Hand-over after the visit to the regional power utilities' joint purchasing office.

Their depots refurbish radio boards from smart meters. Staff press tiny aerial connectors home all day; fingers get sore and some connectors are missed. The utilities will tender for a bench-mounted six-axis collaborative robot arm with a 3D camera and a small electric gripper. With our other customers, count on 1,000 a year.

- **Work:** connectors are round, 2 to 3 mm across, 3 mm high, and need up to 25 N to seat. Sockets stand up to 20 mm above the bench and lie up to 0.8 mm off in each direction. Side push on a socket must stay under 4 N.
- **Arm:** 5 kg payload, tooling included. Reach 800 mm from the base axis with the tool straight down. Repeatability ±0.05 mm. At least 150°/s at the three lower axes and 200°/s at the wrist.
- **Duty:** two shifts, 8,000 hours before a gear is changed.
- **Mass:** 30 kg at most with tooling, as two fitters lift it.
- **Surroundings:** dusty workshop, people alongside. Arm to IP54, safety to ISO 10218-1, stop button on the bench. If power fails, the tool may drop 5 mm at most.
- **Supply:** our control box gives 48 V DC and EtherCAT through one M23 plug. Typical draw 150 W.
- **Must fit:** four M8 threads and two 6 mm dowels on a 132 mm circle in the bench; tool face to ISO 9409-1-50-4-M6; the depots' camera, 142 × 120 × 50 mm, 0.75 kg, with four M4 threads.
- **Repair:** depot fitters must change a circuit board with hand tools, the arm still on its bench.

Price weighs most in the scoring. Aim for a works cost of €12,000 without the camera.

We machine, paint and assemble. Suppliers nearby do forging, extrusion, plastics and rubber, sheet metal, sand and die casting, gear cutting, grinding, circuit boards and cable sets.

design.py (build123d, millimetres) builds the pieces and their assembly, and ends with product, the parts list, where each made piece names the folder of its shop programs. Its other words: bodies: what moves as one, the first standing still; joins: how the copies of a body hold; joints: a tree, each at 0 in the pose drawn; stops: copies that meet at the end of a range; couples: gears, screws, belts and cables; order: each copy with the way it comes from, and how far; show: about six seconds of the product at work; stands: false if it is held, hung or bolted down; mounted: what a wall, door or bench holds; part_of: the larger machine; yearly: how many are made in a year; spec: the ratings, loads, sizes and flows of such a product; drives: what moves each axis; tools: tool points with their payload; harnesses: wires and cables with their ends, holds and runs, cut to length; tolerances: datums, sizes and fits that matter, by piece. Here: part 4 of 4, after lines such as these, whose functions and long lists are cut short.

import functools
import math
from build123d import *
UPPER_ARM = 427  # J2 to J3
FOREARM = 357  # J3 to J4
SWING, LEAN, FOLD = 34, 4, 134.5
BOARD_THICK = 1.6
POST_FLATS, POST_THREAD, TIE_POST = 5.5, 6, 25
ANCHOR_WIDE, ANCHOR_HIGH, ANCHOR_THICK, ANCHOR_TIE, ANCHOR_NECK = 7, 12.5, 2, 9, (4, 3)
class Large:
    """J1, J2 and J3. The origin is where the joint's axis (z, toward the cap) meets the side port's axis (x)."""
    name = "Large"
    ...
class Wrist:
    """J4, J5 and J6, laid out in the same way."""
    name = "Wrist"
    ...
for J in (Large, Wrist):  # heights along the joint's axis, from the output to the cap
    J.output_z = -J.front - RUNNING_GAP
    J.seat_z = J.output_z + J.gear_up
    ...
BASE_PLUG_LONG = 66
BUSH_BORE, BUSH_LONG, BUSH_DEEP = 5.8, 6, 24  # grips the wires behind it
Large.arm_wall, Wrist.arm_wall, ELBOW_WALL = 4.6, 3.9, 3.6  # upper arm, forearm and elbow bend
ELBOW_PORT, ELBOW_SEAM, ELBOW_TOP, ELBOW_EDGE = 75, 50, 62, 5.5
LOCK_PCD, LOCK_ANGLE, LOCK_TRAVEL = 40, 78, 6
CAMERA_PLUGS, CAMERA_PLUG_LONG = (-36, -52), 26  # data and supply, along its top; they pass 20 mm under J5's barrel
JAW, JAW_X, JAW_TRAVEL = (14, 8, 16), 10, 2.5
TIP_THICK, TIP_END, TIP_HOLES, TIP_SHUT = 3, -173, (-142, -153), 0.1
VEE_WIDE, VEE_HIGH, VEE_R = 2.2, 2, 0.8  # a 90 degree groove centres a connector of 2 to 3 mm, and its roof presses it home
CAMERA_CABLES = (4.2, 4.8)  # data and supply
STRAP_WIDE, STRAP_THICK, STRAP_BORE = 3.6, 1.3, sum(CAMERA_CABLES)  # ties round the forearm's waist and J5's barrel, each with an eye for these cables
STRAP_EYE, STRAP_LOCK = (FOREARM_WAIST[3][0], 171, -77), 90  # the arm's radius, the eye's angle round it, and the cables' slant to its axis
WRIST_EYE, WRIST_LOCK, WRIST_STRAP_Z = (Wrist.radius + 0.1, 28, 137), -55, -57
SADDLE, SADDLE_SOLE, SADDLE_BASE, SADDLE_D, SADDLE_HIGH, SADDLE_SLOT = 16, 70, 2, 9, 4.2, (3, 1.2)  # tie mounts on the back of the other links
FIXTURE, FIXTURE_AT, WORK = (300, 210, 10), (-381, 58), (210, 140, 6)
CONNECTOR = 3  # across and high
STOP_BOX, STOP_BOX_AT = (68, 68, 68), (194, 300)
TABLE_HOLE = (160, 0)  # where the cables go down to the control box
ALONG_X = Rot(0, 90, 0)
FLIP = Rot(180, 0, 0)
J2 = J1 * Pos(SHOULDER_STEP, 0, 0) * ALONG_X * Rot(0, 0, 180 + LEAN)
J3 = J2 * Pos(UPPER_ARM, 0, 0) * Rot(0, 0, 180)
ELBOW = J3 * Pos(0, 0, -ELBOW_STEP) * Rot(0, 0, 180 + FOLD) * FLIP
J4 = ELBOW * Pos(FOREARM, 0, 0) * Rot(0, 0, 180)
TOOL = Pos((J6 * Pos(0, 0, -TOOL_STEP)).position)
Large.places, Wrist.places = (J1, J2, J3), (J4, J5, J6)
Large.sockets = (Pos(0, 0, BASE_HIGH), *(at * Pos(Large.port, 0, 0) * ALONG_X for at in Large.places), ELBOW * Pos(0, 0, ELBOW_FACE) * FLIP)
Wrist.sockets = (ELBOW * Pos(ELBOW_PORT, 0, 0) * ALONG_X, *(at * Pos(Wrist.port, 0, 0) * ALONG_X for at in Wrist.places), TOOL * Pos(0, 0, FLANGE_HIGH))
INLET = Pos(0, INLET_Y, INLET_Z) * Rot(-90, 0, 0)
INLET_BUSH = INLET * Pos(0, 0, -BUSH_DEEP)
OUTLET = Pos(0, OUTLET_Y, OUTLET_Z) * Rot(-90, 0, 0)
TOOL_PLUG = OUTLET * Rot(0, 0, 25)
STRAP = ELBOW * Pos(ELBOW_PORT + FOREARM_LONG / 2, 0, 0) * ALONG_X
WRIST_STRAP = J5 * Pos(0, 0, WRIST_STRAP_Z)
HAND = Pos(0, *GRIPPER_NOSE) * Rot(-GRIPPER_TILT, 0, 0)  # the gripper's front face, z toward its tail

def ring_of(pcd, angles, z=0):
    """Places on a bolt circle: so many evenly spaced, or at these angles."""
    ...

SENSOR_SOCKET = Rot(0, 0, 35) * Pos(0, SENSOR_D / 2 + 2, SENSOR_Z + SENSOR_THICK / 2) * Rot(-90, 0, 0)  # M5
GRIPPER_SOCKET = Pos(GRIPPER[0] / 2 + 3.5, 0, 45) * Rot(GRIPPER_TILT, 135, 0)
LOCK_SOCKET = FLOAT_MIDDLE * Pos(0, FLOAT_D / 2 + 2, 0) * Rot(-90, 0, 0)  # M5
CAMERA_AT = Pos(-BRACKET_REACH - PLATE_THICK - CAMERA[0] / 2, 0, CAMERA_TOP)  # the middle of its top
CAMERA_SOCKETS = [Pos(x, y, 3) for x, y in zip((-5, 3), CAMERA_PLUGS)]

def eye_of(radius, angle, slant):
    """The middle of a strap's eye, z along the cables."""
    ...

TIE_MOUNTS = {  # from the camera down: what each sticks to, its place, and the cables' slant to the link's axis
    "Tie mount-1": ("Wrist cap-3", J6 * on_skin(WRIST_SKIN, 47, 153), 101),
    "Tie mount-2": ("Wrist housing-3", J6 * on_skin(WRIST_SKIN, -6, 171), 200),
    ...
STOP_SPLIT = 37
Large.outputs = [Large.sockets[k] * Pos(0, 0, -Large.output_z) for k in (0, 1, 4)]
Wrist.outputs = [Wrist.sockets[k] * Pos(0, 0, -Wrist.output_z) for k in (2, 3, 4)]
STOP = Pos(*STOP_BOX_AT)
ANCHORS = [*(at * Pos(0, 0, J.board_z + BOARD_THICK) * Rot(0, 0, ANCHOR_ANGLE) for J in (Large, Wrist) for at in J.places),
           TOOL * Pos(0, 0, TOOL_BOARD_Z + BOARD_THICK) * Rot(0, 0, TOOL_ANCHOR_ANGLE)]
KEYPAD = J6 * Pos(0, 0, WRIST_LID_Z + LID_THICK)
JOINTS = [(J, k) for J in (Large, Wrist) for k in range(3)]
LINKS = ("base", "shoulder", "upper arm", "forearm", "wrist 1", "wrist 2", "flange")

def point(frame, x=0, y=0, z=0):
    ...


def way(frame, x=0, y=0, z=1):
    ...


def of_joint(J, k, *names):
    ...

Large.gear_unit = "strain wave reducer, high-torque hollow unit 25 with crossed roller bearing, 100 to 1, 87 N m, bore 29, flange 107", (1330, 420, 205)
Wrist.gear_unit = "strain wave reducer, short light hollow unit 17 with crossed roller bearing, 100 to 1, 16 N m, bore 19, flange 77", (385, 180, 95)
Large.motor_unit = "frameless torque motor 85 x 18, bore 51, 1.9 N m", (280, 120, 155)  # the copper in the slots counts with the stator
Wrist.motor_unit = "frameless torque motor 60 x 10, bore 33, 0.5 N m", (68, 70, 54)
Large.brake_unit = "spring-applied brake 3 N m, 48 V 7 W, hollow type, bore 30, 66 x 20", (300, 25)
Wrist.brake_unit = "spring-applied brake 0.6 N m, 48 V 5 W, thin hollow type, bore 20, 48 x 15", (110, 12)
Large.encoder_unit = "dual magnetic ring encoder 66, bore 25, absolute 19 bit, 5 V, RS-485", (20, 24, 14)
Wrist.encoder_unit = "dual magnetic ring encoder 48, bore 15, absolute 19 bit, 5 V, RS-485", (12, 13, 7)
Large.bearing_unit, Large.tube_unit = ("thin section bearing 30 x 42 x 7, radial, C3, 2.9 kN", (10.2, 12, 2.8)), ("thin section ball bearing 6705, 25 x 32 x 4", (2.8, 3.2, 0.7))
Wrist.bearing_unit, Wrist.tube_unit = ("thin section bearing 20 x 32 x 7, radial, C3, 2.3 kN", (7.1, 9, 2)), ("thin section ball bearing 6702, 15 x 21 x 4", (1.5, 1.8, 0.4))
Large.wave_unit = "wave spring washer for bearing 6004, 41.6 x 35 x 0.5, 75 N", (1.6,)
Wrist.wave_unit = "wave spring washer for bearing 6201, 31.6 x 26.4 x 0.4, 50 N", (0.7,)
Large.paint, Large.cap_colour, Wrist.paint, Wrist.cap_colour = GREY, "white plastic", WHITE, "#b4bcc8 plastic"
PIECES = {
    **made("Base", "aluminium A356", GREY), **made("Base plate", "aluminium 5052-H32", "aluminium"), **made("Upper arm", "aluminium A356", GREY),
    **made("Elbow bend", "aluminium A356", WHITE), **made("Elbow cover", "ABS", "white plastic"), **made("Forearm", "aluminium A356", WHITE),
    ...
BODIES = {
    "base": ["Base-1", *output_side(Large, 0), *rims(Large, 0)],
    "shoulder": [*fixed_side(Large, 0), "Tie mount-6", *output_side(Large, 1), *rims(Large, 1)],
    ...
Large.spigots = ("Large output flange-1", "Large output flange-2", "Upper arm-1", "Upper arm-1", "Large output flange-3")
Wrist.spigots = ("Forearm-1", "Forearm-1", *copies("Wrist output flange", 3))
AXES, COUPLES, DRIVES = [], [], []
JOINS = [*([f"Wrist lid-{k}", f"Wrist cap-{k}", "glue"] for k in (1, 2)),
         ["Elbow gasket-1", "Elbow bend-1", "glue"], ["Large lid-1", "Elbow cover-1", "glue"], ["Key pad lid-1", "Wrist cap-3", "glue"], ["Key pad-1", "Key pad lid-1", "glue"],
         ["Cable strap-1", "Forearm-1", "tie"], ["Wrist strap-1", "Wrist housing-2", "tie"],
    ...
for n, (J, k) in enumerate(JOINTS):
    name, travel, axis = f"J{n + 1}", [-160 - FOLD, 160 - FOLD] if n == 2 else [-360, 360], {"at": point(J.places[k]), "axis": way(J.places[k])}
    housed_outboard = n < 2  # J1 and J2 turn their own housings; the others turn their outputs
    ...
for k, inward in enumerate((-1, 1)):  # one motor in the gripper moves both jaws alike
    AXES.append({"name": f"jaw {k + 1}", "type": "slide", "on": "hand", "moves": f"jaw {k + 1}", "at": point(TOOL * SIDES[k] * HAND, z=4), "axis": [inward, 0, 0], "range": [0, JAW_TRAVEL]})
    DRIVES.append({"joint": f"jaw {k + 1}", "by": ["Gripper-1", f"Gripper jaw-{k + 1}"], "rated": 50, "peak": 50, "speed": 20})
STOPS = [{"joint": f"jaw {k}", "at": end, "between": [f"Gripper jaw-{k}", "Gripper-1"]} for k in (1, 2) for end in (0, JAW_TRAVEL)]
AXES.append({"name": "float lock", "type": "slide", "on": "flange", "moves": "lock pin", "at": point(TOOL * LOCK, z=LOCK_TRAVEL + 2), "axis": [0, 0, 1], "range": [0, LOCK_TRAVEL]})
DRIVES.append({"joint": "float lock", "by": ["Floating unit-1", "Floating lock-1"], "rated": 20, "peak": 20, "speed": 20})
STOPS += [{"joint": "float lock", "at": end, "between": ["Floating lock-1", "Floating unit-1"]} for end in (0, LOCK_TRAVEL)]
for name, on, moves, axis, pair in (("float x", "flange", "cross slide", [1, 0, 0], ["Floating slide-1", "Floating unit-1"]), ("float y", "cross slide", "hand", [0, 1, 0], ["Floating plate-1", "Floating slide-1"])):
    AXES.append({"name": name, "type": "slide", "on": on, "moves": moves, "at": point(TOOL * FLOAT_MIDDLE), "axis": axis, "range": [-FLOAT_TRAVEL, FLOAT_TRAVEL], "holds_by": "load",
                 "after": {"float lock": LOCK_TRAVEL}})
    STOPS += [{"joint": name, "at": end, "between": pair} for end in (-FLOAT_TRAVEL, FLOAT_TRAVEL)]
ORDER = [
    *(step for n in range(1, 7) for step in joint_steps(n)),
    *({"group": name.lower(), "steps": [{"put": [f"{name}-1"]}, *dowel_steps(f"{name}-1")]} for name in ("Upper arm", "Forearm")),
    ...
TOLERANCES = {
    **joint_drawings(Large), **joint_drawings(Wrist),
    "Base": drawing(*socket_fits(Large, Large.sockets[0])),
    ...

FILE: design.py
# ---------------------------------------------------------------- electrics
# Rails, from the control box and then from board to board through the joints' tubes, with earth and EtherCAT:
#   +48V feeds the motor bridges only: 2 A as a rule, 16 A without end and 30 A for the seconds of a move. At rated torque and speed
#     a large joint takes 12.5 A and a wrist joint 4.1 A. As far as J4's board it has six wires and 6 A contacts a pole, behind the box's
#     16 A breaker: each carries 2.9 A at most without end, and 5.3 A in a move. The wrist boards fuse the three a pole behind them at 10 A.
#   AUX48, 0.9 A on a 2 A fuse, is never switched. Behind a 1 A fuse each drive board makes 12 V (0.3 A), 5 V (encoders, 0.15 A)
#     and 3.3 V (controller, bus and key pad, 0.3 A) of it; the tool board makes 24 V, 0.8 A.
#   SAFE48, 0.75 A on a 2 A fuse, feeds the brakes, each behind a 0.5 A fuse, and holds on the switch between 12 V and each board's gate drivers.
#     No diode lets a brake's current run on: when the line is cut, suppressors take the coil's energy at 60 V or more, and it closes within 18 ms.
#   Earth reaches the base by its socket's shell, and each housing by its board's standoffs.
#   The camera has its own 24 V, 1 A and Ethernet from the vision computer under the table.
# Each joint's board: motor (12 A large, 5.5 A wrist) on the bridge at J5, and its thermistor on J8, by the "motor" harness;
#   brake (48 V, 0.15 A) on the switch at J6, by "brake"; both encoders on RS-485 at J7, by "encoder". The key pad is on J9 of the sixth board.
# Gripper and force sensor share the tool socket's 24 V and RS-485 by a branched cable; its third leg takes 24 V and OUT1 to the floating unit's lock,
#   which moves only while the gripper is idle.
# The stop button's two contacts go to the box's safety relay (stop category 1). The drives ramp the arm to rest within the gears' peak torque
#   and close the brakes. 0.8 s after the button, or at once if the encoders leave the ramp, the relay's two contacts in series cut SAFE48: no
#   brake stays open and no gate is driven, whatever the motors generate. They also cut the supply of +48V, ahead of the clamp for braking energy.
#   Controllers, bus, encoders, force sensor, key pad and gripper stay alive on AUX48, so the standstill is watched and the part stays gripped.
#   To free someone while the stop is pressed, a hold-to-run key on the box gives back SAFE48 alone, and the key pad opens one brake at a time.
PE = "green-yellow"
BUS = (("TX_P", "orange"), ("TX_N", "white"), ("RX_P", "green"), ("RX_N", "blue"))

TOOL_PINS = (("RS485_A", "white"), ("RS485_B", "brown"), ("IN2", "green"), ("IN1", "yellow"), ("+24V", "grey"), ("OUT2", "pink"), ("OUT1", "blue"), ("GND", "red"))
TRUNK, BRANCH = 6, 3  # wires a pole
Large.onward, Wrist.onward = TRUNK, BRANCH
LOGIC_AMPS, TOOL_AMPS, Large.brake_amps, Wrist.brake_amps = 0.06, 0.5, 0.15, 0.1  # at 48 V
Large.phases, Wrist.phases = ("AWG18", 12), ("AWG20", 5.5)
# free lengths of a joint's own leads: windings to breakout, motor, thermistor, brake, encoder
Large.leads, Wrist.leads = (46, 66, 28, 56, 42), (50, 50, 28, 59, 47)
# free lengths to a board's supply and bus plugs: post to inputs, axis to outputs, axis to inputs, post to outputs
Large.in_tails, Wrist.in_tails = (80, 78), (72, 72)
Large.out_tails, Wrist.out_tails = (42, 50), (28, 35)
AXIS_TAILS, POST_TAILS = (33, 43), (48, 40)
INS, OUTS = ("in", "bus_in"), ("out", "bus_out")


def frame_of(n):
    J, k = JOINTS[n - 1]
    return J, J.places[k]


def board_plug(n, ref):
    return {"board": of_joint(*JOINTS[n - 1], "drive board")[0], "ref": ref, "out": way(frame_of(n)[1])}


def over_board(n, x, y, high):
    J, at = frame_of(n)
    return point(at, x, y, J.board_z + BOARD_THICK + high)


def wire_end(on, by, at, **more):
    """Wires that leave a place along its z, in a row along its y."""
    return {"on": on, "by": by, "at": point(at), "out": way(at), "row": way(at, 0, 1, 0), **more}


def axis_tie(n):
    """On the cable bracket: from here the wires twist in the joint's tube."""
    return {"tie": f"Cable bracket-{n}", "at": point(ANCHORS[n - 1], -0.3 * (n < 4), 0, ANCHOR_TIE), "along": way(ANCHORS[n - 1])}


def down_tube(n, past=6):
    J, at = frame_of(n)
    return [point(at, z=J.tube_end_z), point(at, z=J.output_z), point(at, z=J.output_z - J.socket - past)]


def sleeved(*via):
    return {"via": list(via), "cover": "braid"}


def tied(*via):
    return {"via": list(via), "cover": "ties"}


def beside_motor(n):
    """Between the side port and the tie post."""
    J, at = frame_of(n)
    return point(at, J.carrier / 2 + 4.5, 0, J.back_z - 3)


def supply_pins(ways, plus="+48V"):
    """The nets of a supply plug with so many contacts a pole, row by row. An empty way parts SAFE48 from the other rails."""
    return [*[plus] * ways, "AUX48", None, *["GND"] * ways, "PE", "SAFE48"]


def supply_pin(ways, net, k=0):
    return supply_pins(ways).index(net) + k + 1


def link(n, amps, start=OUTS, end=INS):
    """To joint n and all beyond it, in fine-stranded PTFE wire that bears the twist. A shared plug takes the wires in turn, and then the bus."""
    ways, plus = (TRUNK, "+48V") if n <= 4 else (BRANCH, "OUT48>+48V")
    logic, brakes = TOOL_AMPS + LOGIC_AMPS * len(JOINTS[n - 1:]), sum(J.brake_amps for J, _ in JOINTS[n - 1:])
    lines = [*((net, k, f"AWG22 PTFE flex {colour}", load / ways) for net, colour, load in (("+48V", "red", amps), ("GND", "black", amps + logic + brakes)) for k in range(ways)),
             ("PE", 0, f"AWG22 PTFE flex {PE}", 0), ("AUX48", 0, "AWG24 PTFE flex violet", logic), ("SAFE48", 0, "AWG24 PTFE flex brown", brakes)]

    def pin(plugs, size, turn, net, k):
        return f"{plugs[0]}.{turn if plugs[0] == plugs[1] else supply_pin(size, net, k)}"

    return [*([plus if net == "+48V" else net, pin(start, ways, turn, net, k), pin(end, TRUNK, turn, net, k), wire, round(load, 2)] for turn, (net, k, wire, load) in enumerate(lines, 1)),
            *bus_pairs(start, end, len(lines))]


def bus_pairs(start=OUTS, end=INS, taken=0):
    """EtherCAT, in two 100 ohm pairs without a jacket."""
    first, last = (1 + taken * (supply == bus) for supply, bus in (start, end))
    return [[f"ETH_OUT_{line}" + f">ETH_IN_{line}" * (end == INS), f"{start[1]}.{first + k}", f"{end[1]}.{last + k}", f"twisted pair AWG28 PTFE flex {colour}", 0.02] for k, (line, colour) in enumerate(BUS)]


def sending(n):
    """A supply plug's housing goes on after its contacts have passed a joint's tube."""
    return {"out": board_plug(n, "J2") | {"keyed": "label OUT", "fitted_in_place": n > 2}, "bus_out": board_plug(n, "J4")}


def receiving(n):
    return {"in": board_plug(n, "J1") | {"keyed": "label IN", "fitted_in_place": n < 3}, "bus_in": board_plug(n, "J3")}


def post_tie(n):
    """On the tie post, under the board's notch; tied on the bench, before the board goes on."""
    J, at = frame_of(n)
    post = of_joint(*JOINTS[n - 1], "tie post")[0]
    return {"tie": post, "at": point(at, J.post_pcd / 2 + POST_FLATS + 0.2, 0, J.back_z + TIE_POST - 4), "along": way(at), "after": post}


def tails(hold, plugs, lengths, *over):
    supply, bus = ([hold, length, *over, plug] for plug, length in zip(plugs, lengths))
    return [supply, {"via": bus, "cover": "twisted"}]


def from_post(n):
    """Up through the notch and across the board to its inputs."""
    J = frame_of(n)[0]
    return tails("post", INS, J.in_tails, over_board(n, (J.board_d - J.notch[1]) / 2, -2, 0), over_board(n, J.board_d / 4, -J.board_d / 7, 17))


def to_post(n):
    """From the board's outputs down through the notch."""
    J = frame_of(n)[0]
    notch = (J.board_d - J.notch[1]) / 2
    return tails("post", OUTS, POST_TAILS, over_board(n, notch, 0, 0), over_board(n, notch, 1, 12))


def under_table(x, y):
    return {"by": "open", "at": [TABLE_HOLE[0] + x, TABLE_HOLE[1] + y, 1], "out": [0, 0, 1]}


def tool_cable(start, end, d, amps, nets=("+24V", "RS485_A", "GND", "RS485_B")):
    """Supply and RS-485 pair, or other cores; at the tool socket and in the fork they have the socket's pins."""
    pins = {net: (str(pin), colour) for pin, (net, colour) in enumerate(TOOL_PINS, 1)}
    cores = [[net, pins[net][0], pins[net][0] if end == "fork" else str(k), pins[net][1], amps if net in ("+24V", "GND") else 0.02] for k, net in enumerate(nets, 1)]
    return {"kind": f"{len(nets)}x0.14 {'screened ' * ('RS485_A' in nets)}robot cable", "d": d, "from": start, "to": end, "cores": cores}


INLET_TAIL, INLET_PINS = INLET * Pos(0, 0, -10) * FLIP, [*ring_of(12, 12), *ring_of(6, 6), Pos()]
ARM_PLUGS = J3 * Pos(Large.port + 45, 0, 0) * ALONG_X  # drawn out of the upper arm and mated before the elbow's joint goes on
TOOL_FORK = TOOL * Pos(58, 68, -14) * Rot(0, 135, 0)
INLINE = ("pair", "pair")
CAMERA_TAILS = [TOOL * CAMERA_AT * at * Pos(0, 0, CAMERA_PLUG_LONG) for at in CAMERA_SOCKETS]
CAMERA_TIES = {name: {"tie": mount, "at": point(at, z=SADDLE_HIGH + STRAP_BORE / 2), "along": way(at * Rot(0, 0, -slant), 1, 0, 0)}
               for name, (mount, (_, at, slant)) in zip(("cap", "barrel", "neck", "wrist", "arm", "shoulder"), TIE_MOUNTS.items())}
CAMERA_EYES = {name: {"by": by, "at": point(at), "along": way(at)}
               for name, by, at in (("eye", "Wrist strap-1", WRIST_STRAP * eye_of(*WRIST_EYE)), ("forearm", "Cable strap-1", STRAP * eye_of(*STRAP_EYE)))}
HARNESSES = [
    {"name": "Base link", "after": "@joint 1",
     "ends": {"out": wire_end("Base socket-1", "solder", INLET_TAIL, pins={str(k + 1): point(INLET_TAIL * at) for k, at in enumerate(INLET_PINS)}, after="Base socket-1"), **receiving(1)},
     "holds": {"bush": {"by": "Inlet bush-1", "at": point(INLET_BUSH, z=BUSH_LONG / 2), "along": way(INLET)}, "axis": axis_tie(1)},
     "runs": [["out", 10, "bush"], sleeved("bush", 248, [0, 5, 20], [0, -20, 40], *down_tube(1)[::-1], "axis"), *tails("axis", INS, AXIS_TAILS)], "wires": link(1, 16, start=("out", "out"))},
    {"name": "Shoulder link", "after": "@joint 2", "ends": sending(1) | receiving(2), "holds": {"post": post_tie(1), "axis": axis_tie(2)},
     "runs": [*to_post(1), sleeved("post", 218, beside_motor(1), *down_tube(2, 0)[::-1], "axis"), *tails("axis", INS, AXIS_TAILS)], "wires": link(2, 16)},
    {"name": "Upper arm link", "after": "@upper arm", "holds": {"post": post_tie(2)},
     "ends": sending(2) | {"pair": {"by": "Mini-Fit 2x10", "at": point(ARM_PLUGS), "out": way(ARM_PLUGS, z=-1), "row": way(J3), "body": "upper arm", "mates": "Elbow tail.pair"}},
     "runs": [*to_post(2), sleeved("post", 355, beside_motor(2), point(J2, Large.port), point(J2, 140, 28), point(J2, 215, -26), "pair")],
     "wires": link(3, 16, end=INLINE)},
    {"name": "Elbow tail", "after": "@joint 3", "holds": {"post": post_tie(3)},
     "ends": receiving(3) | {"pair": {"by": "Mini-Fit 2x10", "at": point(ARM_PLUGS), "out": way(ARM_PLUGS), "row": way(J3), "body": "upper arm", "mates": "Upper arm link.pair"}},
     "runs": [sleeved("pair", 135, point(J3, Large.port), beside_motor(3), "post"), *from_post(3)], "wires": link(3, 16, start=INLINE)},
    {"name": "Forearm link", "after": "@joint 4", "ends": sending(3) | receiving(4), "holds": {"axis": axis_tie(3), "post": post_tie(4)},
     "runs": [*tails("axis", OUTS, Large.out_tails), sleeved("axis", 522, *down_tube(3), point(ELBOW, 25, 0, 8), point(ELBOW, ELBOW_PORT), point(J4, Wrist.port), beside_motor(4), "post"), *from_post(4)],
     "wires": link(4, 12.3)},
    *({"name": f"Wrist link {n - 3}", "after": f"@joint {n + 1}", "ends": sending(n) | receiving(n + 1), "holds": {"axis": axis_tie(n), "post": post_tie(n + 1)},
       "runs": [*tails("axis", OUTS, Wrist.out_tails), sleeved("axis", 174, *down_tube(n, 0), beside_motor(n + 1), "post"), *from_post(n + 1)], "wires": link(n + 1, amps)}
      for n, amps in ((4, 8.2), (5, 4.1))),
    {"name": "Flange link", "after": "@tool flange",
     "ends": sending(6) | {end: {"board": "Tool board-1", "ref": ref, "after": "Tool socket-1"} for end, ref in zip(INS, ("J1", "J3"))},
     "holds": {"axis": axis_tie(6), "flange": axis_tie(7) | {"after": "Tool socket-1"}},
     "runs": [*tails("axis", OUTS, Wrist.out_tails), sleeved("axis", 145, "flange"), *tails("flange", INS, (16, 16))],
     "wires": [*([net, f"out.{supply_pin(BRANCH, net)}", f"in.{k}", f"AWG24 PTFE flex {colour}", amps]
                 for k, (net, colour, amps) in enumerate((("AUX48", "violet", TOOL_AMPS), ("GND", "black", TOOL_AMPS), ("PE", PE, 0)), 1)), *bus_pairs()]},
    {"name": "Tool cable",
     "ends": {"tool": wire_end("Tool socket-1", "M8 8", TOOL * TOOL_PLUG * Pos(20, 0, 15) * ALONG_X, drawn="Tool plug-1"),
              "fork": {"by": "splice", "at": point(TOOL_FORK), "along": way(TOOL_FORK), "body": "flange"},
              "gripper": wire_end("Gripper-1", "M5 4", TOOL * HAND * GRIPPER_SOCKET), "sensor": wire_end("Force sensor-1", "M5 4", TOOL * SENSOR_SOCKET),
              "lock": wire_end("Floating unit-1", "M5 3", TOOL * LOCK_SOCKET)},
     "runs": [["tool", 52, "fork"], ["fork", 178, point(TOOL, 82, 68, -48), point(TOOL, 95, 60, -92), point(TOOL, 74, 44, -128), "gripper"],
              ["fork", 165, point(TOOL, 22, 78, 8), point(TOOL, -15, 96, 4), point(TOOL, -46, 84, -20), "sensor"],
              ["fork", 125, point(TOOL, 36, 78, -2), point(TOOL, 10, 90, -18), point(TOOL, 0, 78, -42), "lock"]],
     "cables": [tool_cable("tool", "fork", 4.5, 0.8, ("+24V", "RS485_A", "GND", "RS485_B", "OUT1")), tool_cable("fork", "gripper", 4, 0.7), tool_cable("fork", "sensor", 4, 0.1),
                tool_cable("fork", "lock", 3.5, 0.1, ("+24V", "OUT1", "GND"))]},
    # The camera's cables run down the back of the arm and are tied on every link. Each joint has a loop of its own, long enough
    # to wind once round it either way; near a whole turn it bends tighter than suits a working cycle
    {"name": "Camera cables",
     "ends": {"data": wire_end("Camera-1", "M12 8", CAMERA_TAILS[0], drawn="Camera data plug-1"), "supply": wire_end("Camera-1", "M12 4", CAMERA_TAILS[1], drawn="Camera supply plug-1"),
              "computer": under_table(-14, 0) | {"out": [-0.55, 0.65, 0.52]}},
     "holds": CAMERA_TIES | CAMERA_EYES,
     "runs": [["data", 630, [-500, 100, 315], [-535, 175, 330], [-530, 270, 335], [-460, 330, 335], [-380, 300, 335], [-365, 205, 355], "cap"],
              ["supply", 645, [-495, 85, 315], [-525, 160, 330], [-525, 260, 335], [-460, 325, 335], [-380, 300, 335], [-365, 205, 355], "cap"],
              tied("cap", 70, [-437, 128, 338], "barrel", 108, [-415, 145, 272], [-385, 148, 272], "neck"),
              tied("neck", 505, [-390, 180, 355], [-365, 240, 365], [-320, 270, 330], [-280, 245, 285], [-270, 185, 265], [-285, 130, 285], "eye"),
              tied("eye", 555, [-380, 145, 355], [-425, 205, 345], [-430, 270, 300], [-380, 305, 260], [-305, 285, 255], [-265, 225, 290], "wrist"),
              tied("wrist", 205, [-240, 125, 380], [-185, 115, 425], "forearm"),
              tied("forearm", 680, [-55, 95, 370], [-15, 115, 280], [-10, 115, 185], [-50, 65, 115], [-90, -15, 140], [-95, -55, 230], "arm"),
              tied("arm", 715, [-60, 10, 375], [-55, 95, 325], [-55, 150, 240], [-40, 175, 145], [-5, 150, 55], [45, 70, 45], "shoulder"),
              tied("shoulder", 630, [35, 90, 200], [15, 170, 210], [15, 225, 155], [35, 205, 80], [70, 140, 45], [105, 65, 30], "computer")],
     "cables": [{"kind": "blue Cat6 robot cable", "d": CAMERA_CABLES[0], "from": "data", "to": "computer"},
                {"kind": "2x0.25 screened robot cable", "d": CAMERA_CABLES[1], "from": "supply", "to": "computer", "amps": 1}]},
    # It stays low wherever the shoulder passes over it, and arches only beyond the shoulder's sweep.
    {"name": "Robot cable", "ends": {"arm": wire_end("Base socket-1", "M23 19", INLET * Pos(0, 0, BASE_PLUG_LONG), drawn="Base plug-1"), "box": under_table(0, 0) | {"out": [0.15, 0.65, 0.75]}},
     "runs": [["arm", 540, [18, 215, 48], [70, 265, 76], [130, 262, 85], [175, 215, 74], [188, 150, 53], "box"]],
     "cables": [{"kind": "hybrid robot cable 15x0.5 with screened data quad", "d": 11, "from": "arm", "to": "box", "amps": 2.9}]},
    {"name": "Stop cable", "ends": {"button": wire_end("Stop box base-1", "lead", STOP * Pos(0, -STOP_BOX[1] / 2 - 20, STOP_SPLIT / 2) * Rot(90, 0, 0)), "box": under_table(10, 6)},
     "runs": [["button", 275, [190, 120, 25], [175, 35, 35], "box"]],
     "cables": [{"kind": "4x0.34 cable", "d": 5.5, "from": "button", "to": "box",
                 "cores": [[net, str(k + 1), str(k + 1), colour, 0.05] for k, (net, colour) in enumerate((("STOP_1A", "brown"), ("STOP_1B", "white"), ("STOP_2A", "blue"), ("STOP_2B", "black")))]}]},
    {"name": "Tool socket tail", "after": "Tool socket-1", "ends": {"socket": wire_end("Tool socket-1", "lead", TOOL * OUTLET * Pos(0, 0, -9) * FLIP * Rot(0, 0, 90), pitch=1), "board": {"board": "Tool board-1", "ref": "J2"}},
     "runs": [["socket", 24, "board"]], "wires": [[net, f"socket.{k + 1}", f"board.{k + 1}", f"AWG28 PTFE {colour}", 0.8 if net in ("+24V", "GND") else 0.1] for k, (net, colour) in enumerate(TOOL_PINS)]},
    # The key pad's lead is threaded through lid and cap, and plugged before they go on.
    {"name": "Key pad lead", "after": "Wrist gasket-3", "ends": {"pad": wire_end("Key pad-1", "lead", KEYPAD * FLIP, pitch=1.25), "board": board_plug(6, "J9")}, "runs": [["pad", 85, "board"]],
     "wires": [[net, f"pad.{k + 1}", f"board.{k + 1}", f"AWG28 silicone {colour}", 0.01] for k, (net, colour) in enumerate((("KEYS", "white"), ("LIGHT_OUT", "red"), ("GND", "black")))]},
]
for n, (J, k) in enumerate(JOINTS, 1):  # a joint's own leads come up through the notch at the board's back
    at, notch, fitted = J.places[k], (J.notch[1] - J.board_d) / 2, of_joint(J, k, "board screw")[0]
    windings, brake, encoder = of_joint(J, k, "windings", "brake", "encoder reader")
    HARNESSES += [
        {"name": f"J{n} motor", "after": fitted,
         "ends": {"motor": wire_end(windings, "lead", at * Pos(-J.window_r, 0, J.stack_z + J.stack + J.winding)), "bridge": board_plug(n, "J5") | {"fitted_in_place": J is Wrist}, "heat": board_plug(n, "J8")},
         "holds": {"fork": {"at": over_board(n, notch, 0, 3), "along": way(at), "body": LINKS[n - (n > 2)]}},
         "runs": [["motor", J.leads[0], "fork"], ["fork", J.leads[1], over_board(n, notch * 0.7, J.board_d / 6, 22), "bridge"], ["fork", J.leads[2], "heat"]],
         "wires": [*([f"MOTOR_{phase}", f"motor.{p + 1}", f"bridge.{p + 1}", f"{J.phases[0]} silicone {colour}", J.phases[1]] for p, (phase, colour) in enumerate(zip("UVW", ("red", "white", "black")))),
                   ["NTC", "motor.4", "heat.1", "AWG28 PTFE yellow", 0.001], ["GND", "motor.5", "heat.2", "AWG28 PTFE yellow", 0.001]]},
        {"name": f"J{n} brake", "after": fitted, "ends": {"brake": wire_end(brake, "lead", at * Rot(0, 0, 160) * Pos(J.brake / 2, 0, J.back_z + 4) * ALONG_X), "board": board_plug(n, "J6")},
         "runs": [{"via": ["brake", J.leads[3], over_board(n, notch, J.notch[0] / 2 - 2.2, 0), "board"], "cover": "twisted"}],
         "wires": [["VBRAKE", "brake.1", "board.1", "AWG26 PTFE red", J.brake_amps], ["BRAKE_COIL", "brake.2", "board.2", "AWG26 PTFE blue", J.brake_amps]]},
        {"name": f"J{n} encoder", "after": fitted, "ends": {"reader": wire_end(encoder, "lead", at * Rot(0, 0, 200) * Pos(J.brake / 2, 0, J.encoder_z + 2) * ALONG_X), "board": board_plug(n, "J7")},
         "runs": [{"via": ["reader", J.leads[4], over_board(n, notch, 2.2 - J.notch[0] / 2, 0), "board"], "cover": "twisted"}],
         "wires": [[net, f"reader.{p + 1}", f"board.{p + 1}", f"AWG28 PTFE {colour}", amps] for p, (net, colour, amps) in enumerate(
             (("+5V", "red", 0.15), ("GND", "black", 0.15), ("RS485_A", "white", 0.02), ("RS485_B", "green", 0.02)))]},
    ]


def pose(rise, reach=0, swing=0, nod=0, tilt=0, spin=0):
    """The joints' angles with the wrist so much higher and further out. J4 keeps the tool upright unless it nods."""
    out, up = (UPPER_ARM * f(math.radians(LEAN)) + FOREARM * f(math.radians(LEAN + FOLD)) + more for f, more in ((math.sin, reach), (math.cos, rise)))
    elbow = math.acos((out ** 2 + up ** 2 - UPPER_ARM ** 2 - FOREARM ** 2) / (2 * UPPER_ARM * FOREARM))
    shoulder = math.atan2(out, up) - math.atan2(FOREARM * math.sin(elbow), UPPER_ARM + FOREARM * math.cos(elbow))
    lean, fold = math.degrees(shoulder) - LEAN, math.degrees(elbow) - FOLD
    return {f"J{n}": round(angle, 3) for n, angle in enumerate((swing, lean, fold, lean + fold + nod, tilt, spin), 1)}


DOWN_TO_WORK, GRIP = FIXTURE[2] + WORK[2] + CONNECTOR - VEE_HIGH - TOOL.position.Z - TIP_END, round(JAW_TRAVEL + TIP_SHUT + VEE_WIDE / 2 - CONNECTOR / math.sqrt(2), 2)
SHOW = [{"move": move, "seconds": seconds} for move, seconds in (
    (pose(100), 0.8), (pose(130, 95, 25, spin=70), 1.2), (pose(150, 65, -12, -15, 20, 25), 1.2), (pose(100), 0.9), (pose(0), 0.6), (pose(DOWN_TO_WORK + 0.6), 0.3),
    ({"float lock": LOCK_TRAVEL}, 0.5), ({"jaw 1": GRIP, "jaw 2": GRIP}, 0.3), (pose(DOWN_TO_WORK), 0.3), ({"jaw 1": 0, "jaw 2": 0}, 0.3), (pose(0), 0.3), ({"float lock": 0}, 0.5))]

product = {
    "name": "Dobot CR5A six-axis collaborative robot arm with 3D camera and floating gripper",
    "yearly": 1000,
    "pieces": PIECES,
    "bodies": BODIES,
    "joins": JOINS,
    "joints": AXES,
    "stops": STOPS,
    "couples": COUPLES,
    "drives": DRIVES,
    "tools": [{"on": "Tool flange-1", "at": point(TOOL), "payload_kg": 5}],
    "harnesses": HARNESSES,
    "tolerances": TOLERANCES,
    "order": ORDER,
    "show": SHOW,
    "stands": False,
    "part_of": "connector assembly bench",
    "mounted": ["Base-1", "Fixture-1", "Stop box base-1"],
    "spec": {"grams": 26900, "volts": 48, "watts": 150, "ip": 54},  # 25 kg of arm, and an estimated 1.9 kg of camera, bracket, sensor, floating unit and gripper
}
